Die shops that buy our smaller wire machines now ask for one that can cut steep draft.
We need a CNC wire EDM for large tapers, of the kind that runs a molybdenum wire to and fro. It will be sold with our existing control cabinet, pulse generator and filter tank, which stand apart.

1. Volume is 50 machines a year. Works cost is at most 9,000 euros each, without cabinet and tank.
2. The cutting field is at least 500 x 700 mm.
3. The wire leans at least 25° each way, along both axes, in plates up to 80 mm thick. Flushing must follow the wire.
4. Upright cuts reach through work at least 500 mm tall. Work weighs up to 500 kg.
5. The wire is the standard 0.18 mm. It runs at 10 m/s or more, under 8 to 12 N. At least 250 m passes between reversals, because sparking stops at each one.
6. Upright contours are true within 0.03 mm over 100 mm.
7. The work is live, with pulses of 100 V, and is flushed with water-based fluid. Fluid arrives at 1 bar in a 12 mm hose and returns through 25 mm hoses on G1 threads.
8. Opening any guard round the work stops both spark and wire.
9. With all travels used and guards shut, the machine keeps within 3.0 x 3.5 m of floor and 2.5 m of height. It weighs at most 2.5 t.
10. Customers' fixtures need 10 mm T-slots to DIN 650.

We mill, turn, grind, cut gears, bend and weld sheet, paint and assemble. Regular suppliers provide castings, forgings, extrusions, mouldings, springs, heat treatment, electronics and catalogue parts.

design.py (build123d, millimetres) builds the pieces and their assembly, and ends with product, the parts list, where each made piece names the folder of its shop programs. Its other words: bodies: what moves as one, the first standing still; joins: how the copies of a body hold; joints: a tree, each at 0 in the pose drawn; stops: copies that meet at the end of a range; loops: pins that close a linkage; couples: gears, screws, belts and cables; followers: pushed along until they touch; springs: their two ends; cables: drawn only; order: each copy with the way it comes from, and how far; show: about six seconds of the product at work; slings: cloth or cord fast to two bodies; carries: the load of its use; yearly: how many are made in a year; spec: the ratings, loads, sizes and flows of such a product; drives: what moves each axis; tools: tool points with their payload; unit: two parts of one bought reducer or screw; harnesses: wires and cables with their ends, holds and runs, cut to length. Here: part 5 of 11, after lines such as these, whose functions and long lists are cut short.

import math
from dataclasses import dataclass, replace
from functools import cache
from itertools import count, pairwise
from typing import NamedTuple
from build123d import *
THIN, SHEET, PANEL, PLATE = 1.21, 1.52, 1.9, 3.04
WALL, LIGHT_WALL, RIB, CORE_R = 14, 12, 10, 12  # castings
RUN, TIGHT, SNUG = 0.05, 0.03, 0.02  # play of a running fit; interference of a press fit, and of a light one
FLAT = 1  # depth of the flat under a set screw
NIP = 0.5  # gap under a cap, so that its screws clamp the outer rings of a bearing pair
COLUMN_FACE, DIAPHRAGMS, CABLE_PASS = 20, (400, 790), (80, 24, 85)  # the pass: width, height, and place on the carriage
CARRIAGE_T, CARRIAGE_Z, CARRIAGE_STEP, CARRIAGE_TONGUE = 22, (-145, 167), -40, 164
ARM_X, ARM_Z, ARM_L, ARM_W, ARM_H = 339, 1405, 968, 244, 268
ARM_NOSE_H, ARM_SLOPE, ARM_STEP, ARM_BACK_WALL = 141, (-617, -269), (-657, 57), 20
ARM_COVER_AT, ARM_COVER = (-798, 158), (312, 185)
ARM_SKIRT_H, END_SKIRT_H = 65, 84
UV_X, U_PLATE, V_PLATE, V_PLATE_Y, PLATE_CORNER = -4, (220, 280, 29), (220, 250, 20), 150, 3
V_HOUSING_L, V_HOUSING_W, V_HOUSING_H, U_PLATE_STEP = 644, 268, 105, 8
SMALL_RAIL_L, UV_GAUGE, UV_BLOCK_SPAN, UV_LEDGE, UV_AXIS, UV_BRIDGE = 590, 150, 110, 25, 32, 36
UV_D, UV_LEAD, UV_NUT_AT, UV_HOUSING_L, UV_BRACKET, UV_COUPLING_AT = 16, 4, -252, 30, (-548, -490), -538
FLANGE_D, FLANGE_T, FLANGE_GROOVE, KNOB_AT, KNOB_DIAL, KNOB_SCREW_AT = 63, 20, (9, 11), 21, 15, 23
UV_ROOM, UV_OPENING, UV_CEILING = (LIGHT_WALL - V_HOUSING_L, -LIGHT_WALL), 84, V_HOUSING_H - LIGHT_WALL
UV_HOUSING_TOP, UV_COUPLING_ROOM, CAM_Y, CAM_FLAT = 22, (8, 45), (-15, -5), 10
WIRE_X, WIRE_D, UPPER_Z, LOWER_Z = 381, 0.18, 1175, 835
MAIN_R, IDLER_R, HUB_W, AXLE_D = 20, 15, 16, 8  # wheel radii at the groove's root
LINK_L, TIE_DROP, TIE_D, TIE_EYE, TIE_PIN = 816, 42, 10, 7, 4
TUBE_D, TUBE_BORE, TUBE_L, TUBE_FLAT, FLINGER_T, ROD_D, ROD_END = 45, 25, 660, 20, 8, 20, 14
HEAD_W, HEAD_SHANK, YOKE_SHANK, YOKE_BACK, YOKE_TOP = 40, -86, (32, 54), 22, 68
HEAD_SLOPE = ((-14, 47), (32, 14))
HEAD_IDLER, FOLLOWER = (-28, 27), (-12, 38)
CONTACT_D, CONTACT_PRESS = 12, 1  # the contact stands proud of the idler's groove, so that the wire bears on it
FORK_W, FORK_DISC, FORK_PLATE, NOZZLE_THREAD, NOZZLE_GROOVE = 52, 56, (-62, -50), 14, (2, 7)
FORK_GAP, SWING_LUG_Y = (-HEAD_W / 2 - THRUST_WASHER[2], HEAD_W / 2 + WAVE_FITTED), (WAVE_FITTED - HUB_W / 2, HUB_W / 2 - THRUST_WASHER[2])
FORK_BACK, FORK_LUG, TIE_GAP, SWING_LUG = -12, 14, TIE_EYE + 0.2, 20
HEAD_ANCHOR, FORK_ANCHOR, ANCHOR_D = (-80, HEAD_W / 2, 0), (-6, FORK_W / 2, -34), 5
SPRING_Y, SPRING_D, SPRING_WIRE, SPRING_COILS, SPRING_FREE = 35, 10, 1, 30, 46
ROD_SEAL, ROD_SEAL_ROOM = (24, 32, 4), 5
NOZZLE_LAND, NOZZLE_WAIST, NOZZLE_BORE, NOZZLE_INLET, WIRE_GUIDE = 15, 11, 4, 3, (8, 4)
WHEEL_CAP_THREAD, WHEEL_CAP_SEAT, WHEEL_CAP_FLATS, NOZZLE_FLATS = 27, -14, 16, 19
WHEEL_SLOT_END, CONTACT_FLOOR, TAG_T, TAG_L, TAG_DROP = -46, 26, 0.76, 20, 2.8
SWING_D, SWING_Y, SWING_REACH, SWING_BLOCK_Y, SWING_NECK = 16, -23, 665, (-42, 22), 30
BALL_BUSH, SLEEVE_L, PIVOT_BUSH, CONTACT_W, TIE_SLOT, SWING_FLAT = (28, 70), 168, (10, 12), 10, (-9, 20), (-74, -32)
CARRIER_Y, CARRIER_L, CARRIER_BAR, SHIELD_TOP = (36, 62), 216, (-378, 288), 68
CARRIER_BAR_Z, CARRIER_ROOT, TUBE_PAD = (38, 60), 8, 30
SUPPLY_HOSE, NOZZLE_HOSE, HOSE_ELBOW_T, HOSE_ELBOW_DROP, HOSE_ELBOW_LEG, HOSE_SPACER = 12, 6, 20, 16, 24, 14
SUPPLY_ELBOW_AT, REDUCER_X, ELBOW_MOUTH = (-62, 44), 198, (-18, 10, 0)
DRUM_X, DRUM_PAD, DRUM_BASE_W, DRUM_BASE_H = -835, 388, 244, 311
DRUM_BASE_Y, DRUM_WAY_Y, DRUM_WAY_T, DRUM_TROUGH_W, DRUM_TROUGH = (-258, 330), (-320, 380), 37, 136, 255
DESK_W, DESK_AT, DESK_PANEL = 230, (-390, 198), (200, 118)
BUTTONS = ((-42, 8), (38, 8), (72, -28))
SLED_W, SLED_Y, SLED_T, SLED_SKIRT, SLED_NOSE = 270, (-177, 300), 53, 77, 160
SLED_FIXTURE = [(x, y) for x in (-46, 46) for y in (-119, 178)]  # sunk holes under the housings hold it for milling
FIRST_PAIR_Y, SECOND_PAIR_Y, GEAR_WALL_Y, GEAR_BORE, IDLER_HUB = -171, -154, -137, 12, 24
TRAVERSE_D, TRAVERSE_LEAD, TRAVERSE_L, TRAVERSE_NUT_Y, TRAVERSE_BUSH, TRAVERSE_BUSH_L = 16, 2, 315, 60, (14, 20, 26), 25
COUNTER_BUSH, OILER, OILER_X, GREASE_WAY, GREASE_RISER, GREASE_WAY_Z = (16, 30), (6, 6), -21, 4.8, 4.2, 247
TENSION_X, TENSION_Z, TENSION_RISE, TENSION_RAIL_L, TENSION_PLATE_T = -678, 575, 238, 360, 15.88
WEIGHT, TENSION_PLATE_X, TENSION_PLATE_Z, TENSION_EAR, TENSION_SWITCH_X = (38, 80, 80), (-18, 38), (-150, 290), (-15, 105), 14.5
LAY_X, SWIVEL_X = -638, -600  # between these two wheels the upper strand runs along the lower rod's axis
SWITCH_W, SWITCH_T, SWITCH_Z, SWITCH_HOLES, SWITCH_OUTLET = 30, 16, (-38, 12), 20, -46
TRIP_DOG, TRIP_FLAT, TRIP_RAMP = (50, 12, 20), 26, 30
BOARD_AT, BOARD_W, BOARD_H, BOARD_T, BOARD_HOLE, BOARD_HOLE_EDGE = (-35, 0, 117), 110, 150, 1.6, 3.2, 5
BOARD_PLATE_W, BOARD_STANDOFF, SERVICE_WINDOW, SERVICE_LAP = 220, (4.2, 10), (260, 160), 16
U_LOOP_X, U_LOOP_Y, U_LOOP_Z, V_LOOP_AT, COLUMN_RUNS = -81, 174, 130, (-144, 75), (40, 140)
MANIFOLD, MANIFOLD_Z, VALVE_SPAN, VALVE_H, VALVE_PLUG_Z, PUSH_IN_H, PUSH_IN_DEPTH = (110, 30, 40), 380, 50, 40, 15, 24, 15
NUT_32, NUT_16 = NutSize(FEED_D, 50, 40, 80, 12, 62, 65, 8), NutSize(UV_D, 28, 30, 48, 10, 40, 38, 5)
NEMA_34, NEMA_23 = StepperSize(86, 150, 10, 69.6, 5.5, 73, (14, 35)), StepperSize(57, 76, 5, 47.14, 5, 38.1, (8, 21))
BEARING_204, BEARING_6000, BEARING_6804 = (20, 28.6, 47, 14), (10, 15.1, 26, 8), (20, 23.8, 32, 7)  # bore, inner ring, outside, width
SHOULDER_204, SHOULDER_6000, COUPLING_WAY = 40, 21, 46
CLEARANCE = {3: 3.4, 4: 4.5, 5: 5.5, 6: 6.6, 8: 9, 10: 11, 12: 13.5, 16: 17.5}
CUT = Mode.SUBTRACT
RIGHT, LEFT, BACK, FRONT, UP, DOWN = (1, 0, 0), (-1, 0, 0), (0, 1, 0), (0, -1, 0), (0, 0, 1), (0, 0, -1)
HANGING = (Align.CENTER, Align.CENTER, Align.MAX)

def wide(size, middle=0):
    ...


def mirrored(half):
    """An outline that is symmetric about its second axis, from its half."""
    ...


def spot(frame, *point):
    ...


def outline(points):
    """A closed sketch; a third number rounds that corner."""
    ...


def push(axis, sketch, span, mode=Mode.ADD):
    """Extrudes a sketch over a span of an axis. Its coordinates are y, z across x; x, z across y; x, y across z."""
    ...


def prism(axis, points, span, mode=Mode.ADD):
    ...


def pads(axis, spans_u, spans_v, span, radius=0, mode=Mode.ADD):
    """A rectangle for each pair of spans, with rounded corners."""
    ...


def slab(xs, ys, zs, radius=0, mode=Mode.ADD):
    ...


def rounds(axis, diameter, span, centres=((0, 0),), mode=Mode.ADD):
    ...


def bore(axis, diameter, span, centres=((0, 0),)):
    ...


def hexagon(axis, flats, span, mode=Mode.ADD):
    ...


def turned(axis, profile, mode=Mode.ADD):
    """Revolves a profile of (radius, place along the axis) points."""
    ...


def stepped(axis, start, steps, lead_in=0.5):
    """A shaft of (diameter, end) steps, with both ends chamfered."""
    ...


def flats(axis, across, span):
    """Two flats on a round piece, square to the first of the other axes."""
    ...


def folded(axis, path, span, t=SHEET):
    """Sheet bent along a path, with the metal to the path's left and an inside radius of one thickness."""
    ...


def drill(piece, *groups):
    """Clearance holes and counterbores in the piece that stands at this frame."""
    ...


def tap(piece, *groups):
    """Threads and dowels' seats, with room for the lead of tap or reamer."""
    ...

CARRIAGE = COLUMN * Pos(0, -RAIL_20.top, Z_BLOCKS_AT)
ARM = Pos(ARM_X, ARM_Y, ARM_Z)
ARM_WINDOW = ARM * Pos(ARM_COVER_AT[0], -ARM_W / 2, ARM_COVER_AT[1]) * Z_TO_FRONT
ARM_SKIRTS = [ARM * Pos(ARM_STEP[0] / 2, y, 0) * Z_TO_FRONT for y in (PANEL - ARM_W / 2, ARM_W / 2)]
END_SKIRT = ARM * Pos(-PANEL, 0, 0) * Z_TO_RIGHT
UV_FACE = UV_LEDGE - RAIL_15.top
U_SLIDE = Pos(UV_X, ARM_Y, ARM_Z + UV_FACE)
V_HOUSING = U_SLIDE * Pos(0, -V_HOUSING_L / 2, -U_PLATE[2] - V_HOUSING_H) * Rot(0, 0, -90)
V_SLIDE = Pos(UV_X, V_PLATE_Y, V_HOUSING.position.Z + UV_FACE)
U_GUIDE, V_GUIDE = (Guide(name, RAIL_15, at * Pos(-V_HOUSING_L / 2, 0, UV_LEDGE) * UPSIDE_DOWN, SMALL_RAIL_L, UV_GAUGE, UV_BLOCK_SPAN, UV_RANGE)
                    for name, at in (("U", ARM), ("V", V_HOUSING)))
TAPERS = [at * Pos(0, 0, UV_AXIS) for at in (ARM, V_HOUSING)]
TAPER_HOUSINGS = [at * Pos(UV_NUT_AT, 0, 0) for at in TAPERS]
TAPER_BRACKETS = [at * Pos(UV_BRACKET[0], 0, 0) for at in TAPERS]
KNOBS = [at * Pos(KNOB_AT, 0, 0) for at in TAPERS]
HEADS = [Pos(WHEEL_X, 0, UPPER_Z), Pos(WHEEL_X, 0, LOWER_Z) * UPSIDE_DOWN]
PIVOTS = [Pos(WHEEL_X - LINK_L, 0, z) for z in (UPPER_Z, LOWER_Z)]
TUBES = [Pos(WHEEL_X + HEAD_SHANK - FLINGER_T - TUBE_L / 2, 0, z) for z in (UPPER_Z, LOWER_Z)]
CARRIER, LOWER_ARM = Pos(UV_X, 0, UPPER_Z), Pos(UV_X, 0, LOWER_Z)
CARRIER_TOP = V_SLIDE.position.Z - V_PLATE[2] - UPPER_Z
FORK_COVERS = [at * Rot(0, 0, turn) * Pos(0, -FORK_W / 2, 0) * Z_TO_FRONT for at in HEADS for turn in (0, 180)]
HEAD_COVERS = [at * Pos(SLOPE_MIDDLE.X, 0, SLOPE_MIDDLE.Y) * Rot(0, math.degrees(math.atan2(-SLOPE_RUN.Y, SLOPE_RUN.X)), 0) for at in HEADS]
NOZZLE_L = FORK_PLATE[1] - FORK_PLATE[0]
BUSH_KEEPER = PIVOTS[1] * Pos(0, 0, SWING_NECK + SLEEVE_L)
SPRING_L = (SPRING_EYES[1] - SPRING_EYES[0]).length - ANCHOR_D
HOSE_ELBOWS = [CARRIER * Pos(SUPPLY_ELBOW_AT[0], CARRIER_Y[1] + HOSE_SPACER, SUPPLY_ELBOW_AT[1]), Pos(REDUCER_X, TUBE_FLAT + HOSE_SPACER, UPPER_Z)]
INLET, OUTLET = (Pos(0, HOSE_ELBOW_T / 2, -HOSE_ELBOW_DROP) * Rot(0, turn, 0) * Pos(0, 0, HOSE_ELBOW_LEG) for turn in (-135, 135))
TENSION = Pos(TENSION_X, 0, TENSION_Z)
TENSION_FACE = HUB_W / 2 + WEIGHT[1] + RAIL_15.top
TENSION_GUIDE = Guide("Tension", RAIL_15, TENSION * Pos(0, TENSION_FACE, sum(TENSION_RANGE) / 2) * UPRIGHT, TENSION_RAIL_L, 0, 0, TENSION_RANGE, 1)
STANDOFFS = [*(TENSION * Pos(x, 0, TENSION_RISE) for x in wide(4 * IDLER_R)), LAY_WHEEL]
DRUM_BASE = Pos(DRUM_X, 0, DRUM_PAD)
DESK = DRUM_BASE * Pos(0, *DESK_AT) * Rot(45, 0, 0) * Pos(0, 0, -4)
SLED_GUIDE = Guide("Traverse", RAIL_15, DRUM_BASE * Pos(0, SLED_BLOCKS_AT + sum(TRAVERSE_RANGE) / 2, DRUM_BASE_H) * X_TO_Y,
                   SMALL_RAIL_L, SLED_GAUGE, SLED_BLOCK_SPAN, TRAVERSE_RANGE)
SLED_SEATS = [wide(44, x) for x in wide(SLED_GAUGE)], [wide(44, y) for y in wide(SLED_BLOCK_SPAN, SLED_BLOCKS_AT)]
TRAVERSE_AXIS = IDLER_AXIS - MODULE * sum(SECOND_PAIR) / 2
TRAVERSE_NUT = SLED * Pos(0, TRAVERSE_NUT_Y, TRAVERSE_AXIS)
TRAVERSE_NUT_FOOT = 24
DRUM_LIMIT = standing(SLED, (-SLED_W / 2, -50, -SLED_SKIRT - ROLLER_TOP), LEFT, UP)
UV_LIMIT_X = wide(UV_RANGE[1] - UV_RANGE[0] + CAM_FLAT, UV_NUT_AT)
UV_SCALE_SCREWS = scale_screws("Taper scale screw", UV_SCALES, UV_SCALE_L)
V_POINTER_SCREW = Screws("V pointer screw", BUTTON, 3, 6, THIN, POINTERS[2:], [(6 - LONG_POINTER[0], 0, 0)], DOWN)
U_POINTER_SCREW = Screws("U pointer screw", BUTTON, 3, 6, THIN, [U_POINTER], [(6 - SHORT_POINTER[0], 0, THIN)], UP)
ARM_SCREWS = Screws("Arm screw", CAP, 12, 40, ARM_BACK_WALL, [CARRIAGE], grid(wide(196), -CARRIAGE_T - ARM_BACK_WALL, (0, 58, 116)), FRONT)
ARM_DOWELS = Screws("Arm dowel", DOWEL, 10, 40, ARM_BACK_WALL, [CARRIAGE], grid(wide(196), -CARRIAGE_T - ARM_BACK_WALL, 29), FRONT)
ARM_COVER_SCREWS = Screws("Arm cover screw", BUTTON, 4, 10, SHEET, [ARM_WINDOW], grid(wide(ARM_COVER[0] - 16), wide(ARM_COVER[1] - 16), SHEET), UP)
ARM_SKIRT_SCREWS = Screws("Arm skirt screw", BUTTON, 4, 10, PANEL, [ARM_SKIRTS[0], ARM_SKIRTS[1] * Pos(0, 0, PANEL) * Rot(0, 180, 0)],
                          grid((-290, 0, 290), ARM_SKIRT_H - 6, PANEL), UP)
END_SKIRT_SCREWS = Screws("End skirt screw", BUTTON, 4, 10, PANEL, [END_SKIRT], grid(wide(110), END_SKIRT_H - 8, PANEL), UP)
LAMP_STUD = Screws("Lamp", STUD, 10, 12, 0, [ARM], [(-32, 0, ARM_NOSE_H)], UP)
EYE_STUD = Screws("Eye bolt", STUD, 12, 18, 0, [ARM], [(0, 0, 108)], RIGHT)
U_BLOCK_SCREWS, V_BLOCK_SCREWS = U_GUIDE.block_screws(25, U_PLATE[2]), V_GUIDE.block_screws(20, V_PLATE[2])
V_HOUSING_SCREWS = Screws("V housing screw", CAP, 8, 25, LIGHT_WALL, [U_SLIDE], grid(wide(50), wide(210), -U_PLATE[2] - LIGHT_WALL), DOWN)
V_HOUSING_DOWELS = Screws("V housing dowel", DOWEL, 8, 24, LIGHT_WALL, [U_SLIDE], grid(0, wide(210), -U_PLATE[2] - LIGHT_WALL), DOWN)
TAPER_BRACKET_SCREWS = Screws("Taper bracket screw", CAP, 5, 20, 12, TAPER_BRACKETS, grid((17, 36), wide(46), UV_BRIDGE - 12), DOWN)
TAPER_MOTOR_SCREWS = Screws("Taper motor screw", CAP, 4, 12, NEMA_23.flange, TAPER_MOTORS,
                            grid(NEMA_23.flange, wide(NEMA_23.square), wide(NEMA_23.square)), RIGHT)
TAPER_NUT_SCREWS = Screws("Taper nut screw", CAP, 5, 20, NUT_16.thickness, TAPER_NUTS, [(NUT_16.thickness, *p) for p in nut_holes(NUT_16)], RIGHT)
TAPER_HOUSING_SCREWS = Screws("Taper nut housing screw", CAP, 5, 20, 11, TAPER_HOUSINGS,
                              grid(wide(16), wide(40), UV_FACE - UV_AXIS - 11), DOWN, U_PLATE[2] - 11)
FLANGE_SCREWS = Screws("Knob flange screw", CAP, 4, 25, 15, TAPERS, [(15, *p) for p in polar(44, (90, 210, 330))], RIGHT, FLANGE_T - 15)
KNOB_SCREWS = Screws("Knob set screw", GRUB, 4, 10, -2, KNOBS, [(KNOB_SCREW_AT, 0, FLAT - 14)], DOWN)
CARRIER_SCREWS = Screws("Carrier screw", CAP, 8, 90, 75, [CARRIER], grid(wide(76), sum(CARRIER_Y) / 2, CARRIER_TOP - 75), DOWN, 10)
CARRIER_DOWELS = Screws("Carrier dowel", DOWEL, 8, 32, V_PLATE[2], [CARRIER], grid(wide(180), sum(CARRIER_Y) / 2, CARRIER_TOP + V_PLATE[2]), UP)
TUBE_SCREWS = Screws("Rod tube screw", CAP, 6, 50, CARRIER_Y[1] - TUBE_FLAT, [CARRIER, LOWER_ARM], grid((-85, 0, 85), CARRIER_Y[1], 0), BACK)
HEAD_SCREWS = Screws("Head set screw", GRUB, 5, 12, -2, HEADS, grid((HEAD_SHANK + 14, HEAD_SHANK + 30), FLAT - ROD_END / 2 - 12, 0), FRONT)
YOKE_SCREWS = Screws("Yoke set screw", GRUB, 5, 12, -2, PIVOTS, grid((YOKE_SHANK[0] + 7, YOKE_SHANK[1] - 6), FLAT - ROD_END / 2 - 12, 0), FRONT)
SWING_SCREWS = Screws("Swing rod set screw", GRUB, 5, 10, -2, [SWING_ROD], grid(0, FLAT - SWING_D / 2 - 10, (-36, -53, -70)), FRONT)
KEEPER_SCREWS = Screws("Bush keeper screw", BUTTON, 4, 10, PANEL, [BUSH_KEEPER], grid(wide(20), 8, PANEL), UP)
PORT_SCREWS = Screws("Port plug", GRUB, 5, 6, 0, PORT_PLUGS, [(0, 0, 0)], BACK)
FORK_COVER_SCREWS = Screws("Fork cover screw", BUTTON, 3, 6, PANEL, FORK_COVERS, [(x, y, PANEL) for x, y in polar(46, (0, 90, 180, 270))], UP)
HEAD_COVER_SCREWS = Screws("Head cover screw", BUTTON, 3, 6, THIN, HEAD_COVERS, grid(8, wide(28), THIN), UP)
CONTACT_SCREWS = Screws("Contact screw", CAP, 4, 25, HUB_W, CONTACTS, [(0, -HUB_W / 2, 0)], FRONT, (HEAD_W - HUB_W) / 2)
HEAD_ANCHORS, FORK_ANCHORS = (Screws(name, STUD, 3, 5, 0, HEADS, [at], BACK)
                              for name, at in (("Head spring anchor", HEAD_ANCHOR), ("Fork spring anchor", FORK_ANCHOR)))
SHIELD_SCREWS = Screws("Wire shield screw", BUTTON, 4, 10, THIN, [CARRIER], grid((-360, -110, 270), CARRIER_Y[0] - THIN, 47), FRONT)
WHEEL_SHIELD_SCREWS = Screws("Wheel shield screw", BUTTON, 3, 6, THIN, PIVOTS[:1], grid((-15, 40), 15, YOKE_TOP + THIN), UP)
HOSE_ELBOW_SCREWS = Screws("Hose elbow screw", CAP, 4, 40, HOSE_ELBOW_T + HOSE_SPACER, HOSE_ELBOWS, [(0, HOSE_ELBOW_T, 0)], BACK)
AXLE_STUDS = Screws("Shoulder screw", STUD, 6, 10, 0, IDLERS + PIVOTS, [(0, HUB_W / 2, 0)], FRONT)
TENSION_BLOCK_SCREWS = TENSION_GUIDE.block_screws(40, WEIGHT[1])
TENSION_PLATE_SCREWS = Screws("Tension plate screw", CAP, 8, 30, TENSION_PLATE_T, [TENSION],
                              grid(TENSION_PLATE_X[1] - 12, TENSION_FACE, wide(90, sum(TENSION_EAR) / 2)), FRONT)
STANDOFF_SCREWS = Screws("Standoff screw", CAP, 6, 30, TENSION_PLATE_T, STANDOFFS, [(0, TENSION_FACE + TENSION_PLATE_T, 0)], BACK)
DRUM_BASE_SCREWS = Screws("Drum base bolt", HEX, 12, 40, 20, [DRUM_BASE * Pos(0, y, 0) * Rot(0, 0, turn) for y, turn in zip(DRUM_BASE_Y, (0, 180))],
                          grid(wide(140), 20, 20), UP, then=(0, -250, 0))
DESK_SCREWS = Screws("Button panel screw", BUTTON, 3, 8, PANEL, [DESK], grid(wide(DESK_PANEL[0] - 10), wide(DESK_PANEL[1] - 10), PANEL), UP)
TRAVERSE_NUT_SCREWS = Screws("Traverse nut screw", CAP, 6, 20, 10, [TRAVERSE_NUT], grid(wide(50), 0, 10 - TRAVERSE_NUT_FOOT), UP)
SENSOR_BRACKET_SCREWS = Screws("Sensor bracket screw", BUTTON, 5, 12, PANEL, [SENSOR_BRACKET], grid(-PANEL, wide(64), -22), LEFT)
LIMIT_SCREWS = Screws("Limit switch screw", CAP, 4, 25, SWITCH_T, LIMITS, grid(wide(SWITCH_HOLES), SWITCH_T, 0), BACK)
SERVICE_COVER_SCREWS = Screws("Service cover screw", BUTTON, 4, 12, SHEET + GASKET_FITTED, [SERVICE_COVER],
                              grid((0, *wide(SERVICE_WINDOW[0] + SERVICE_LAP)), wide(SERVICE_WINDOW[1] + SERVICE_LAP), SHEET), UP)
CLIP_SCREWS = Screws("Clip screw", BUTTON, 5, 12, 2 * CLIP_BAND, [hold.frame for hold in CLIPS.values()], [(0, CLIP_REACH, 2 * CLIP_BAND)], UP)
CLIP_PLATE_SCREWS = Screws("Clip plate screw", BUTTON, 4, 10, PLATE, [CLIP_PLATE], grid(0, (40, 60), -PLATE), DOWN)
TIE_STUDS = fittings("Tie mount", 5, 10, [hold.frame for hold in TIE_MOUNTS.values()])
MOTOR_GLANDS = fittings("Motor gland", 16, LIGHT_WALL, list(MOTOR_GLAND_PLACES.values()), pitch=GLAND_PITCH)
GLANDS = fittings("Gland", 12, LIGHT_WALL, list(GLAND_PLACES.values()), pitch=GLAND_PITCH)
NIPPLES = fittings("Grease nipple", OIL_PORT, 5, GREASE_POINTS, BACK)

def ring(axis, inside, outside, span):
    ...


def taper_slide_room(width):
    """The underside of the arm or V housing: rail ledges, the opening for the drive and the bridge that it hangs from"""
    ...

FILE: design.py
@cache
def upper_arm_casting():
    wall, (step_x, step_z), (brow, neck) = LIGHT_WALL, ARM_STEP, ARM_SLOPE
    floor = UV_LEDGE + WALL
    with BuildPart() as part:
        prism("y", [(step_x, 0), (0, 0), (0, ARM_NOSE_H, 4), (neck, ARM_NOSE_H, 40), (brow, ARM_H, 40), (-ARM_L, ARM_H, 4), (-ARM_L, step_z, 4),
                    (step_x, step_z, 4)], wide(ARM_W))
        # Core, and the thick wall that is bolted to the carriage
        prism("y", [(step_x + wall, floor), (-wall, floor), (-wall, ARM_NOSE_H - wall), (neck - 2, ARM_NOSE_H - wall), (brow - 2, ARM_H - wall),
                    (wall - ARM_L, ARM_H - wall), (wall - ARM_L, step_z + wall), (step_x + wall, step_z + wall)], wide(ARM_W - 2 * wall), CUT)
        slab((wall - ARM_L, step_x), (ARM_W / 2 - ARM_BACK_WALL, ARM_W / 2), (step_z + wall, ARM_H - wall))
        rounds("x", 32, (-22, -wall), [EYE_STUD.points[0][1:]])
        pads("y", [wide(ARM_COVER[0] - 36, ARM_COVER_AT[0])], [wide(ARM_COVER[1] - 32, ARM_COVER_AT[1])], (-ARM_W / 2, 0), CORE_R, CUT)
        taper_slide_room(ARM_W)
        # Cross ribs that carry the limit switches, and the harness's ways in and out
        pads("z", [wide(SWITCH_W + 4, x) for x in UV_LIMIT_X], [wide(ARM_W - wall)], (UV_CEILING, UV_CEILING + wall))
        x, y, z = spot(ARM.inverse() * CARRIAGE, 0, -CARRIAGE_T, CABLE_PASS[2])
        pads("y", [wide(CABLE_PASS[0], x)], [wide(CABLE_PASS[1], z)], (y - ARM_BACK_WALL, y), 10, CUT)
        pads("y", [wide(130, UV_X - ARM_X + U_LOOP_X - 100)], [wide(32, U_LOOP_Z)], (0, ARM_W / 2), CORE_R, CUT)
        # Rebates for the skirts, which close the rails' sides
        for depth, height in ((PANEL, ARM_SKIRT_H + 1), (7, UV_AXIS), (wall + CORE_R, UV_LEDGE)):
            pads("z", [(step_x, 0)], [wide(2 * depth, y) for y in wide(ARM_W)], (0, height), mode=CUT)
        push("x", end_skirt_line(1), (-PANEL, 0), CUT)
    return part.part


def make_upper_arm():
    with BuildPart() as part:
        add(upper_arm_casting())
        drill(ARM, ARM_SCREWS, ARM_DOWELS)
        tap(ARM, U_GUIDE.screws, U_GUIDE.buffers, TAPER_BRACKET_SCREWS, FLANGE_SCREWS, ARM_COVER_SCREWS, ARM_SKIRT_SCREWS, END_SKIRT_SCREWS,
            LAMP_STUD, EYE_STUD, LIMIT_SCREWS, CLIP_SCREWS, TIE_STUDS)
    return part.part


@cache
def make_arm_skirt():
    with BuildPart() as part:
        slab(wide(-ARM_STEP[0] - 1), (0, ARM_SKIRT_H), (0, PANEL), 1)
        drill(ARM_SKIRTS[0], ARM_SKIRT_SCREWS)
        tap(ARM_SKIRTS[0], UV_SCALE_SCREWS)
    return part.part


def end_skirt_line(play=0):
    """It straddles the knob's flange."""
    half, notch, roof = ARM_W / 2 - PANEL - 0.3 + play, FLANGE_D / 2 + 1 - play, UV_AXIS + FLANGE_D / 2 + 1 - play
    return outline(mirrored([(notch, roof, 30), (notch, 0), (half, 0), (half, END_SKIRT_H + play)]))


def make_end_skirt():
    with BuildPart() as part:
        push("z", end_skirt_line(), (0, PANEL))
        drill(END_SKIRT, END_SKIRT_SCREWS)
    return part.part


def make_arm_cover():
    with BuildPart() as part:
        slab(wide(ARM_COVER[0]), wide(ARM_COVER[1]), (0, SHEET), 3)
        drill(ARM_WINDOW, ARM_COVER_SCREWS)
    return part.part


def make_lamp():
    neck = [(0, 0, 30), (4, 0, 100), (60, 0, 188), (155, 0, 220), (222, 0, 155), (198, 0, 48)]
    aim = Vector(-0.57, 0, -0.82)
    with BuildPart() as part:
        turned("z", [(0, -LAMP_STUD.length), (5, -LAMP_STUD.length), (5, 0), (29, 0), (29, 34, 22), (0, 34)])
        with BuildLine():
            Spline(*neck, tangents=(UP, aim))
        with BuildSketch(Plane.XY.offset(neck[0][2])):
            Circle(6.5)
        sweep()
        shade = Plane(neck[-1], x_dir=BACK, z_dir=Vector(BACK).cross(aim))
        revolve(shade * outline([(0, -8), (10, -8), (12, 2), (24, 14, 16), (31, 80), (28, 80), (27, 72), (0, 72)]), Axis(neck[-1], aim))
    return part.part


def make_eye_bolt():
    with BuildPart() as part:
        stepped("x", -EYE_STUD.length, [(EYE_STUD.d, 0), (28, 8)])
        with Locations(Pos(26, 0, 0) * Rot(40, 0, 0)):
            Torus(18, 5)
    return part.part


def make_u_plate():
    with BuildPart() as part:
        slab(wide(U_PLATE[0]), wide(U_PLATE[1]), (-U_PLATE[2], 0), PLATE_CORNER)
        pads("z", [wide(U_PLATE[0])], [(side * ARM_W / 2, side * U_PLATE[1] / 2) for side in (-1, 1)], (-U_PLATE_STEP, 0), mode=CUT)
        drill(U_SLIDE, U_BLOCK_SCREWS, TAPER_HOUSING_SCREWS)
        bore("z", V_HOUSING_SCREWS.d, (-U_PLATE[2], 0), [p[:2] for p in V_HOUSING_SCREWS.points])
        tap(U_SLIDE, U_POINTER_SCREW, V_HOUSING_DOWELS)
    return part.part


@cache
def v_housing_casting():
    with BuildPart() as part:
        slab((-V_HOUSING_L, 0), wide(V_HOUSING_W), (0, V_HOUSING_H), 3)
        slab((LIGHT_WALL - V_HOUSING_L, -LIGHT_WALL), wide(V_HOUSING_W - 2 * LIGHT_WALL), (UV_LEDGE + WALL, V_HOUSING_H - LIGHT_WALL), CORE_R, CUT)
        taper_slide_room(V_HOUSING_W)
    return part.part


def make_v_housing():
    with BuildPart() as part:
        add(v_housing_casting())
        drill(V_HOUSING, V_HOUSING_SCREWS, V_HOUSING_DOWELS)
        tap(V_HOUSING, V_GUIDE.screws, V_GUIDE.buffers, TAPER_BRACKET_SCREWS, FLANGE_SCREWS, UV_SCALE_SCREWS, LIMIT_SCREWS, CLIP_SCREWS,
            TIE_STUDS, MOTOR_GLANDS, GLANDS)
    return part.part


def make_v_plate():
    with BuildPart() as part:
        slab(wide(V_PLATE[0]), wide(V_PLATE[1]), (-V_PLATE[2], 0), PLATE_CORNER)
        drill(V_SLIDE, V_BLOCK_SCREWS, TAPER_HOUSING_SCREWS, CARRIER_DOWELS)
        bore("z", CARRIER_SCREWS.d, (-V_PLATE[2], 0), [tuple(seat.position)[:2] for seat in CARRIER_SCREWS.seats(V_SLIDE)])
        tap(V_SLIDE, V_POINTER_SCREW, CLIP_PLATE_SCREWS)
    return part.part


@cache
def make_taper_bracket():
    """A NEMA 23 mount, in line with the bore in which the screw's rear 6000 floats"""
    length = UV_BRACKET[1] - UV_BRACKET[0]
    with BuildPart() as part:
        slab((0, length), wide(64), (-29, UV_BRIDGE))
        slab(UV_COUPLING_ROOM, wide(64), (-29, UV_BRIDGE - TAPER_BRACKET_SCREWS.grip), mode=CUT)
        bore("x", NEMA_23.spigot, (0, UV_COUPLING_ROOM[0]))
        bore("x", BEARING_6000[2], (0, length))
        drill(TAPER_BRACKETS[0], TAPER_BRACKET_SCREWS)
        tap(TAPER_BRACKETS[0], TAPER_MOTOR_SCREWS)
    return part.part


@cache
def make_taper_nut_housing():
    """Nut housing 16, with a cam for the limit switches"""
    half, (back, face) = UV_HOUSING_L / 2, CAM_Y
    with BuildPart() as part:
        slab(wide(UV_HOUSING_L), wide(54), (UV_FACE - UV_AXIS, UV_HOUSING_TOP))
        prism("z", mirrored([(half, back), (half, face - (half - CAM_FLAT / 2) * math.tan(math.radians(TRIP_RAMP))), (CAM_FLAT / 2, face)]),
              (0, UV_CEILING - UV_AXIS - 4))
        bore("x", NUT_16.body, wide(UV_HOUSING_L))
        tap(TAPER_HOUSINGS[0], TAPER_NUT_SCREWS, TAPER_HOUSING_SCREWS)
    return part.part


@cache
def make_knob_flange():
    """Clamps the screw's preloaded 7000 pair, back to back, to the casting's end."""
    with BuildPart() as part:
        stepped("x", NIP, [(FLANGE_D, FLANGE_GROOVE[0]), (FLANGE_D - 4, FLANGE_GROOVE[1]), (FLANGE_D, FLANGE_T)], 1)
        bore("x", BEARING_6000[2], (0, 2 * BEARING_6000[3]))
        bore("x", SHOULDER_6000, (0, FLANGE_T))
        drill(TAPERS[0], FLANGE_SCREWS)
    return part.part


@cache
def make_knob():
    with BuildPart() as part:
        turned("x", [(10, 0), (25, 0), (25, KNOB_DIAL, 2), (15, KNOB_DIAL), (15, 35, 2), (0, 35), (0, 30), (4, 30), (4, 5), (10, 5)])
        tap(KNOBS[0], KNOB_SCREWS)
    return part.part


# ---------------------------------------------------------------- Taper linkage

def make_carrier():
    (rear, front), (low, high), half, root = CARRIER_BAR, CARRIER_BAR_Z, CARRIER_L / 2, CARRIER_ROOT
    with BuildPart() as part:
        prism("y", [(-half, -TUBE_PAD / 2), (half, -TUBE_PAD / 2), (half, low, root), (front, low), (front, high), (half, high, root),
                    (half, CARRIER_TOP), (-half, CARRIER_TOP), (-half, high, root), (rear, high), (rear, low), (-half, low, root)], CARRIER_Y)
        slab(wide(CARRIER_L), (TUBE_FLAT, CARRIER_Y[0]), wide(TUBE_PAD))
        drill(CARRIER, CARRIER_SCREWS, TUBE_SCREWS)
        tap(CARRIER, SHIELD_SCREWS, HOSE_ELBOW_SCREWS, TIE_STUDS, CARRIER_DOWELS)
    return part.part


def make_wire_shield():
    with BuildPart() as part:
        folded("x", [(CARRIER_Y[0], 40), (CARRIER_Y[0], SHIELD_TOP), (-18, SHIELD_TOP), (-30, SHIELD_TOP - 12)], CARRIER_BAR, THIN)
        drill(CARRIER, SHIELD_SCREWS)
    return part.part


def make_wheel_shield():
    with BuildPart() as part:
        folded("x", [(YOKE_BACK, YOKE_TOP + THIN), (-16, YOKE_TOP + THIN), (-30, YOKE_TOP - 12)], (-45, YOKE_SHANK[1]), THIN)
        drill(PIVOTS[0], WHEEL_SHIELD_SCREWS)
    return part.part


@cache
def make_rod_tube():
    with BuildPart() as part:
        stepped("x", -TUBE_L / 2, [(TUBE_D, TUBE_L / 2)], 1)
        bore("x", TUBE_BORE, wide(TUBE_L))
        for end in wide(TUBE_L):
            bore("x", BEARING_6804[2] - SNUG, wide(2 * (ROD_SEAL_ROOM + BEARING_6804[3]), end))
        slab([x - TUBES[0].position.X for x in (UV_X - CARRIER_L / 2 - 2, REDUCER_X + 10)], (TUBE_FLAT, TUBE_D), wide(TUBE_D), mode=CUT)
        tap(TUBES[0], TUBE_SCREWS, HOSE_ELBOW_SCREWS)
    return part.part


@cache
def make_connecting_rod():
    half, shoulder = TUBE_L / 2 + FLINGER_T, TUBE_L / 2 - ROD_SEAL_ROOM - BEARING_6804[3]
    with BuildPart() as part:
        stepped("x", -half - 20, [(ROD_END, -half), (ROD_D, -shoulder), (23, shoulder), (ROD_D, half), (ROD_END, half + 35)])
        pads("z", [(side * (half + 2), side * LINK_L) for side in (-1, 1)], [wide(2 * FLAT, y) for y in wide(ROD_END)], wide(ROD_END), mode=CUT)
    return part.part


@cache
def make_flinger():
    """Its nose spaces the bearing, and runs in the tube's lip seal."""
    with BuildPart() as part:
        stepped("z", -ROD_SEAL_ROOM, [(ROD_SEAL[0], 1), (TUBE_D - 3, FLINGER_T)], 0.3)
        bore("z", ROD_D, (-ROD_SEAL_ROOM, FLINGER_T))
    return part.part


@cache
def make_head():
    brow, nose = HEAD_SLOPE
    with BuildPart() as part:
        prism("y", [(HEAD_SHANK, -19), (nose[0], -19, 8), nose, brow, (-60, brow[1], 3), (-60, 19, 5), (HEAD_SHANK, 19)], wide(HEAD_W))
        slab((WHEEL_SLOT_END, nose[0]), wide(HUB_W), wide(2 * brow[1]), mode=CUT)
        slab((HEAD_SHANK, WHEEL_SLOT_END), wide(HUB_W), (CONTACT_FLOOR, brow[1]), mode=CUT)
        bore("x", ROD_END, (HEAD_SHANK, HEAD_SHANK + 36))
        bore("y", PIVOT_BUSH[0], wide(HEAD_W))
        bore("y", WHEEL_CAP_THREAD, (-HEAD_W / 2, WHEEL_CAP_SEAT + 3), [HEAD_IDLER])
        bore("y", 14, (-HEAD_W / 2, 0), [HEAD_IDLER])
        drill(HEADS[0], CONTACT_SCREWS)
        tap(HEADS[0], HEAD_SCREWS, CONTACT_SCREWS, AXLE_STUDS, HEAD_COVER_SCREWS, HEAD_ANCHORS)
    return part.part


@cache
def make_head_cover():
    with BuildPart() as part:
        slab(wide(56), wide(HEAD_W - 1), (0, THIN), 2)
        drill(HEAD_COVERS[0], HEAD_COVER_SCREWS)
    return part.part


@cache
def make_wheel_cap():
    with BuildPart() as part:
        stepped("y", -HEAD_W / 2 - 8, [(18, -HEAD_W / 2), (WHEEL_CAP_THREAD, WHEEL_CAP_SEAT)])
        flats("y", WHEEL_CAP_FLATS, (-HEAD_W, -HEAD_W / 2 - 1))
    return part.part


@cache
def make_guide_fork():
    """Swings about the main wheel's axle, so that guide and jet stay in line with the wire."""
    (foot, floor), radius = FORK_PLATE, FORK_DISC / 2
    with BuildPart() as part:
        with BuildSketch(Plane.XZ) as sketch:
            Circle(radius)
            Polygon((FORK_BACK, 0), (FORK_BACK, foot), (34, foot), (34, -30), (24, 0), align=None)
            fillet([corner for corner in sketch.vertices() if -radius < corner.Y < -1], 7)
        extrude(amount=FORK_W / 2, both=True)
        slab(wide(80), FORK_GAP, (floor, FORK_DISC), mode=CUT)
        pads("z", [wide(FORK_LUG)], [(side * TIE_GAP / 2, side * HUB_W / 2) for side in (-1, 1)], (floor, FORK_LUG / 2 - TIE_DROP))
        slab((2 * FORK_BACK, 0), wide(TIE_GAP), (foot, floor), 3.5, CUT)
        bore("y", AXLE_D, wide(FORK_W))
        bore("y", TIE_PIN - SNUG, wide(HUB_W), [(0, -TIE_DROP)])
        bore("y", TIE_PIN + 2, (HUB_W / 2, FORK_W / 2), [(0, -TIE_DROP)])
        bore("z", NOZZLE_THREAD, FORK_PLATE, [(MAIN_R, 0)])
        bore("z", NOZZLE_LAND, (foot, foot + NOZZLE_GROOVE[1]), [(MAIN_R, 0)])  # centres the nozzle
        bore("y", PORT_SCREWS.d, wide(FORK_W), [(MAIN_R, sum(FORK_PLATE) / 2)])  # a fluid port on each side
        tap(HEADS[0], FORK_COVER_SCREWS, FORK_ANCHORS)
    return part.part


@cache
def make_spring_anchor(face):
    """A grooved post"""
    groove = SPRING_Y - face
    with BuildPart() as part:
        stepped("z", -HEAD_ANCHORS.length, [(HEAD_ANCHORS.d, 0), (ANCHOR_D, groove - 1), (3, groove + 1), (ANCHOR_D, groove + 4)], 0.3)
        flats("z", 4, (groove + 1, groove + 4))
    return part.part


def make_fork_spring():
    """Pulls the fork one way, so that the tie rod's pins and the axle have no lash"""
    return ring("z", SPRING_D - 2 * SPRING_WIRE, SPRING_D, (0, SPRING_L))


@cache
def make_fork_cover():
    with BuildPart() as part:
        rounds("z", FORK_DISC, (0, PANEL))
        drill(FORK_COVERS[0], FORK_COVER_SCREWS)
    return part.part


@cache
def make_main_axle():
    with BuildPart() as part:
        stepped("y", 0.1 - FORK_W / 2, [(AXLE_D - 0.02, FORK_W / 2 - 0.1)])
    return part.part


@cache
def make_nozzle():
    """Fluid enters by a groove and a cross hole under the wire guide, and leaves along the wire."""
    with BuildPart() as part:
        stepped("z", -4, [(22, 0), (NOZZLE_LAND - RUN, NOZZLE_GROOVE[0]), (NOZZLE_WAIST, NOZZLE_GROOVE[1]), (NOZZLE_THREAD, NOZZLE_L)])
        flats("z", NOZZLE_FLATS, (-4, 0))
        bore("z", NOZZLE_BORE, (-4, NOZZLE_L))
        bore("z", WIRE_GUIDE[0], (NOZZLE_L - WIRE_GUIDE[1], NOZZLE_L))
        bore("y", NOZZLE_INLET, wide(NOZZLE_THREAD), [(0, sum(NOZZLE_GROOVE) / 2)])
    return part.part


def make_wire_guide():
    return ring("z", WIRE_D + 0.01, WIRE_GUIDE[0] - RUN, (NOZZLE_L - WIRE_GUIDE[1], NOZZLE_L))


@cache
def make_swivel_elbow(thread, hose):
    mouth, offset, _ = ELBOW_MOUTH
    with BuildPart() as part:
        stepped("y", -5, [(thread, 0), (hose + 6, offset + 7)])
        rounds("x", hose + 5, (mouth, 0), [(offset, 0)])
        bore("y", 3, (-5, offset + 1.5))
        bore("x", hose - 2, (mouth, 0), [(offset, 0)])
        bore("x", hose, (mouth, mouth + 14), [(offset, 0)])  # push-in
    return part.part


def make_hose_elbow(outlet):
    """A push-in union elbow with a mounting eye."""
    legs = ((INLET, SUPPLY_HOSE), (OUTLET, outlet))
    with BuildPart() as part:
        rounds("y", 21, (0, HOSE_ELBOW_T), [(0, -HOSE_ELBOW_DROP)])
        pads("y", [wide(10)], [(-HOSE_ELBOW_DROP, 5)], (0, HOSE_ELBOW_T), 4)
        for mouth, hose in legs:
            with Locations(mouth):
                Cylinder(hose / 2 + 3, HOSE_ELBOW_LEG, align=HANGING)
        for mouth, hose in legs:
            with Locations(mouth):
                CounterBoreHole(hose / 3, hose / 2, PUSH_IN_DEPTH, HOSE_ELBOW_LEG + 2)
        drill(HOSE_ELBOWS[0], HOSE_ELBOW_SCREWS)
    return part.part


def make_hose_spacer():
    return ring("y", CLEARANCE[4], 10, (-HOSE_SPACER, 0))


def make_power_contact():
    return ring("y", 8, CONTACT_D, wide(CONTACT_W, -TAG_T / 2))


@cache
def make_contact_tag():
    """Clamped against the contact; its tab takes a 6.3 push-on terminal"""
    with BuildPart() as part:
        rounds("y", 11.6, wide(TAG_T))
        pads("y", [(-TAG_L, 0)], [wide(6.3, -TAG_DROP)], wide(TAG_T), 1)
        bore("y", 8.2, wide(TAG_T))
    return part.part


@cache
def make_contact_bush():
    """One from each side insulates the contact from the head."""
    with BuildPart() as part:
        stepped("y", 0.2, [(8 - RUN, (CONTACT_W + TAG_T) / 2), (11, HUB_W / 2)], 0.3)
        bore("y", CLEARANCE[4], wide(HUB_W))
    return part.part


@cache
def make_wheel(radius):
    """A V-groove wheel that runs on its hub's sealed bearings."""
    with BuildPart() as part:
        turned("y", [(7, -6), (11, -6), (12, -2.5), (radius + 1, -2.5), (radius + 1, -1), (radius - 0.15, 0), (radius + 1, 1), (radius + 1, 2.5),
                     (12, 2.5), (11, 6), (7, 6)])
    return part.part


@cache
def make_wheel_hub():
    with BuildPart() as part:
        stepped("y", -HUB_W / 2, [(16, -6 - RUN), (14 - RUN, 6 + RUN), (16, HUB_W / 2)], 0.3)
        bore("y", AXLE_D, wide(HUB_W))
    return part.part


@cache
def make_shoulder_screw(d, length, thread, head):
    """ISO 7379, with its origin in the middle of the shoulder."""
    with BuildPart() as part:
        stepped("y", -length / 2 - 5, [(head, -length / 2), (d - 0.03, length / 2), (thread, length / 2 + 10)])
        hexagon("y", d / 2, (-length / 2 - 5, -length / 2 - 2), CUT)
    return part.part


def yoke(cheek):
    """A cheek for the wheels, on a shank."""
    prism("y", cheek, (HUB_W / 2, YOKE_BACK))
    slab(YOKE_SHANK, (-HEAD_W / 2, YOKE_BACK), wide(26))
    bore("x", ROD_END, YOKE_SHANK)

def make_upper_yoke():
    front = YOKE_SHANK[1]
    with BuildPart() as part:
        yoke([(-14, -13, 6), (front, -13), (front, YOKE_TOP), (-30, YOKE_TOP), (-30, 20, 10)])
        tap(PIVOTS[0], YOKE_SCREWS, AXLE_STUDS, WHEEL_SHIELD_SCREWS)
    return part.part


def make_lower_yoke():
    """Its tail carries the swivel wheel, which rocks with the rod and so stays in the upper follower's plane"""
    front, (tip, neck) = YOKE_SHANK[1], wide(24, SWIVEL_X - PIVOTS[1].position.X)
    with BuildPart() as part:
        yoke([(-14, 13, 6), (front, 13), (front, -YOKE_TOP), (-30, -YOKE_TOP), (-30, -24, 10), (tip, -10, 8), (tip, IDLER_R + 12, 8),
              (neck, IDLER_R + 12, 8), (neck + 21, 6, 10), (-30, 6, 10)])
        tap(PIVOTS[1], YOKE_SCREWS, AXLE_STUDS)
    return part.part


def swing_block(side, length):
    """A block beside the pivot, on a lug, with a slot for the tie rod; side is -1 below the pivot and 1 above it."""
    slab(wide(36), SWING_BLOCK_Y, (side * SWING_NECK, side * (SWING_NECK + length)), 2)
    prism("y", mirrored([(SWING_LUG / 2, side * SWING_NECK), (SWING_LUG / 2, -side * SWING_LUG / 2, 9)]), SWING_LUG_Y)
    pads("x", [wide(TIE_GAP)], [wide(2 * TIE_SLOT[1], side * TIE_DROP)], (TIE_SLOT[0], 18), 3.5, CUT)
    bore("y", PIVOT_BUSH[0], wide(HUB_W))
    bore("y", TIE_PIN - SNUG, (SWING_Y, HUB_W / 2), [(0, side * TIE_DROP)])
    bore("y", TIE_PIN + 2, (HUB_W / 2, SWING_BLOCK_Y[1]), [(0, side * TIE_DROP)])


def make_upper_swing_block():
    with BuildPart() as part:
        swing_block(-1, 46)
        bore("z", SWING_D, (-80, 0), [(0, SWING_Y)])
        tap(PIVOTS[0], SWING_SCREWS)
    return part.part


def make_lower_swing_block():
    """Bush seat LM16, long"""
    with BuildPart() as part:
        swing_block(1, SLEEVE_L)
        with Locations((0, SWING_Y, SWING_NECK + SLEEVE_L)):
            CounterBoreHole(SWING_D / 2 + 2, BALL_BUSH[0] / 2, BALL_BUSH[1], SLEEVE_L)
        tap(PIVOTS[1], KEEPER_SCREWS)
    return part.part


def make_ball_bush():
    return ring("z", SWING_D + 0.03, BALL_BUSH[0], (-BALL_BUSH[1], 0))


def make_bush_keeper():
    with BuildPart() as part:
        slab(wide(36), SWING_BLOCK_Y, (0, PANEL), 2)
        bore("z", SWING_D + 2, (0, PANEL), [(0, SWING_Y)])
        drill(BUSH_KEEPER, KEEPER_SCREWS)
    return part.part


def make_pivot_bush():
    return ring("y", AXLE_D, PIVOT_BUSH[0] + 2 * TIGHT, wide(PIVOT_BUSH[1]))


def make_swing_rod():
    with BuildPart() as part:
        stepped("z", -SWING_REACH, [(SWING_D, 5)], 1.5)
        slab(wide(SWING_D), wide(2 * FLAT, -SWING_D / 2), SWING_FLAT, mode=CUT)
    return part.part


@cache
def make_tie_rod():
    with BuildPart() as part:
        stepped("x", -LINK_L / 2 - 5, [(TIE_D, LINK_L / 2 + 5)], 1.5)
        pads("z", [wide(80, x) for x in wide(LINK_L)], [(side * TIE_EYE / 2, side * TIE_D) for side in (-1, 1)], wide(TIE_D), mode=CUT)
        bore("y", TIE_PIN + 0.02, wide(TIE_D), [(x, 0) for x in wide(LINK_L)])
    return part.part


@cache
def make_tie_pin():
    with BuildPart() as part:
        stepped("z", 0, [(TIE_PIN, HUB_W)], 0.4)
    return part.part


# ---------------------------------------------------------------- Tensioner

def make_tension_plate():
    """Its waist clears the drum's carriage."""
    (waist, front), (foot, top), rear = TENSION_PLATE_X, TENSION_PLATE_Z, -2 * IDLER_R - 10
    lay = LAY_X - TENSION_X + 12
    with BuildPart() as part:
        prism("y", [(waist - 6, foot, 5), (front, foot, 5), (front, TENSION_RISE - 30, 10), (lay, TENSION_RISE, 5), (lay, top, 5), (0, top, 5),
                    (rear, TENSION_RISE + 12, 5), (rear, TENSION_RISE - 8, 5), (waist, TENSION_RISE - 8, 6), (waist, TENSION_EAR[1] + 12, 10),
                    (waist - 6, TENSION_EAR[1], 5)], (TENSION_FACE, TENSION_FACE + TENSION_PLATE_T))
        drill(TENSION, TENSION_PLATE_SCREWS, STANDOFF_SCREWS)
        tap(TENSION, TENSION_GUIDE.screws, TENSION_GUIDE.buffers, LIMIT_SCREWS, TIE_STUDS)
    return part.part


def make_tension_weight():
    """With its block and wheel it weighs 20 N, and hangs on two strands."""
    with BuildPart() as part:
        pads("y", [wide(WEIGHT[0])], [wide(WEIGHT[2])], (HUB_W / 2, HUB_W / 2 + WEIGHT[1]), 2)
        drill(TENSION, TENSION_BLOCK_SCREWS)
        tap(TENSION, AXLE_STUDS)
    return part.part


@cache
def make_standoff():
    with BuildPart() as part:
        stepped("y", HUB_W / 2, [(16, TENSION_FACE)])
        tap(STANDOFFS[0], AXLE_STUDS, STANDOFF_SCREWS)
    return part.part


# ---------------------------------------------------------------- Drum unit

@cache
def drum_base_casting():
    (front, rear), wall, (desk_y, desk_z) = DRUM_BASE_Y, LIGHT_WALL, DESK_AT
    nut_seat = TRAVERSE_NUT.position.Z - DRUM_PAD - TRAVERSE_NUT_FOOT
    with BuildPart() as part:
        slab(wide(DRUM_BASE_W), DRUM_BASE_Y, (0, DRUM_BASE_H), 4)
        slab(wide(DRUM_BASE_W), DRUM_WAY_Y, (DRUM_BASE_H - DRUM_WAY_T, DRUM_BASE_H), 4)
        # Sloping button desk with a drip lip
        prism("x", [(front, desk_z - 68), (desk_y - 50, desk_z - 68, 3), (desk_y - 50, desk_z - 50, 3), (desk_y + 48, desk_z + 48),
                    (desk_y + 36, desk_z + 60), (desk_y + 41, desk_z + 64), (desk_y + 56, desk_z + 52), (front, desk_z + 52)], wide(DESK_W))
        # Trough for the traverse gear and screw
        slab(wide(DRUM_TROUGH_W + 2 * wall), (DRUM_WAY_Y[0] + 4, front), (desk_z + 52, DRUM_BASE_H))
        slab(wide(DRUM_TROUGH_W), (DRUM_WAY_Y[0] + wall + 4, rear - wall), (DRUM_TROUGH, DRUM_BASE_H), 6, CUT)
        prism("y", mirrored([(84, DRUM_BASE_H - 12), (98, DRUM_BASE_H)]), (DRUM_WAY_Y[0], front + 30), CUT)
        slab(wide(70), wide(44, TRAVERSE_NUT_Y), (DRUM_TROUGH, nut_seat), 6)
        # Core and bolt pockets
        prism("x", [(front + 57, 0), (rear - 57, 0), (rear - 57, 102), (rear - wall, 102), (rear - wall, DRUM_TROUGH - 16),
                    (desk_y + 62, DRUM_TROUGH - 16), (desk_y - 35, desk_z - 56), (front + wall, desk_z - 56), (front + wall, 102),
                    (front + 57, 102)], wide(DESK_W - 2 * RIB), CUT)
        pads("z", [(side * (DRUM_TROUGH_W / 2 + wall), side * (DESK_W / 2 - RIB)) for side in (-1, 1)], [(front + wall, rear - wall)],
             (DRUM_TROUGH - 16, DRUM_BASE_H - 22), 8, CUT)
        pads("z", [wide(DRUM_BASE_W - 2 * wall)], [wide(90, y) for y in DRUM_BASE_Y], (DRUM_BASE_SCREWS.grip, 90), CORE_R, CUT)
        with BuildSketch(Plane(DRUM_BASE.inverse() * DESK)):
            RectangleRounded(DESK_PANEL[0] + 2, DESK_PANEL[1] + 2, 5)
        extrude(amount=4, mode=CUT)
        with BuildSketch(Plane(DRUM_BASE.inverse() * DESK)):
            RectangleRounded(DESK_PANEL[0] - 20, DESK_PANEL[1] - 24, CORE_R)
        extrude(amount=-14, mode=CUT)
        # Service window, an ear for the tensioner, a boss for the limit switch and a rib for the grease way
        side, (x, y, z) = DRUM_BASE_W / 2, spot(DRUM_BASE.inverse() * DRUM_LIMIT)
        pads("x", [wide(SERVICE_WINDOW[0])], [wide(SERVICE_WINDOW[1], BOARD_AT[2])], (-side, 0), CORE_R, CUT)
        slab((side, TENSION_X + TENSION_PLATE_X[1] - DRUM_X), wide(20, TENSION_FACE + TENSION_PLATE_T + 10),
             [TENSION_Z - DRUM_PAD + height for height in TENSION_EAR])
        pads("x", [wide(SWITCH_W + 4, y)], [wide(24, z)], (-side, x), 4)
        slab((-side, -DRUM_TROUGH_W / 2), wide(16, TRAVERSE_NUT_Y), (DRUM_TROUGH - 16, DRUM_BASE_H - 22))
    return part.part


def make_drum_base():
    with BuildPart() as part:
        add(drum_base_casting())
        bore("x", GREASE_WAY, (-DRUM_BASE_W / 2, GREASE_WAY), [(TRAVERSE_NUT_Y, GREASE_WAY_Z)])  # to the traverse nut
        bore("z", GREASE_RISER, (GREASE_WAY_Z, DRUM_BASE_H), [(0, TRAVERSE_NUT_Y)])
        drill(DRUM_BASE, DRUM_BASE_SCREWS)
        tap(DRUM_BASE, SLED_GUIDE.screws, SLED_GUIDE.buffers, TRAVERSE_NUT_SCREWS, DESK_SCREWS, TENSION_PLATE_SCREWS, SENSOR_BRACKET_SCREWS,
            LIMIT_SCREWS, SERVICE_COVER_SCREWS, MOTOR_GLANDS, GLANDS, NIPPLES)
    return part.part


def make_button_panel():
    with BuildPart() as part:
        slab(wide(DESK_PANEL[0]), wide(DESK_PANEL[1]), (0, PANEL), 4)
        bore("z", 22.5, (0, PANEL), BUTTONS)
        drill(DESK, DESK_SCREWS)
    return part.part


@cache
def make_button(head):
    """A 22 device; head is the diameter of its cap."""
    with BuildPart() as part:
        stepped("z", -26, [(22, 0), (29, 8), (20, 10), (head, 10 + head / 5)], 1)
    return part.part


def make_button_nut():
    return ring("z", 22, 28, (-6, 0))


@cache
def drum_carriage_casting():
    front, rear = SLED_Y
    with BuildPart() as part:
        slab(wide(SLED_W), SLED_Y, (-SLED_SKIRT, 0))
        fillet(part.edges().filter_by(Axis.Y).group_by(Axis.Z)[-1], 2 * SHEET)
        # Seats for the blocks, room for nut and gears, and the screw's bearing wall
        slab(wide(SLED_W - 2 * RIB), SLED_Y, (-SLED_SKIRT, 3 - SLED_T), mode=CUT)
        pads("z", *SLED_SEATS, (-SLED_T, 0))
        slab(wide(DRUM_TROUGH_W), (GEAR_WALL_Y + TRAVERSE_BUSH_L, rear - WALL), (-SLED_T, -WALL), CORE_R, CUT)
        (first, second), sides = SLED_SEATS[1], [(side * (DRUM_TROUGH_W / 2 + RIB), side * (SLED_W / 2 - RIB)) for side in (-1, 1)]
        pads("z", sides, [(front + 16, first[0] - 3), (first[1] + 3, second[0] - 3)], (-SLED_T, -24), CORE_R, CUT)
        slab(wide(DRUM_TROUGH_W), (front - CORE_R, GEAR_WALL_Y), (-SLED_T, 0), 4, CUT)
        prism("y", mirrored([(22, TRAVERSE_AXIS - 20, 12), (30, 3 - SLED_T)]), (GEAR_WALL_Y, GEAR_WALL_Y + TRAVERSE_BUSH_L))
        bore("z", 26, (-6, 0), SLED_FIXTURE)
    return part.part
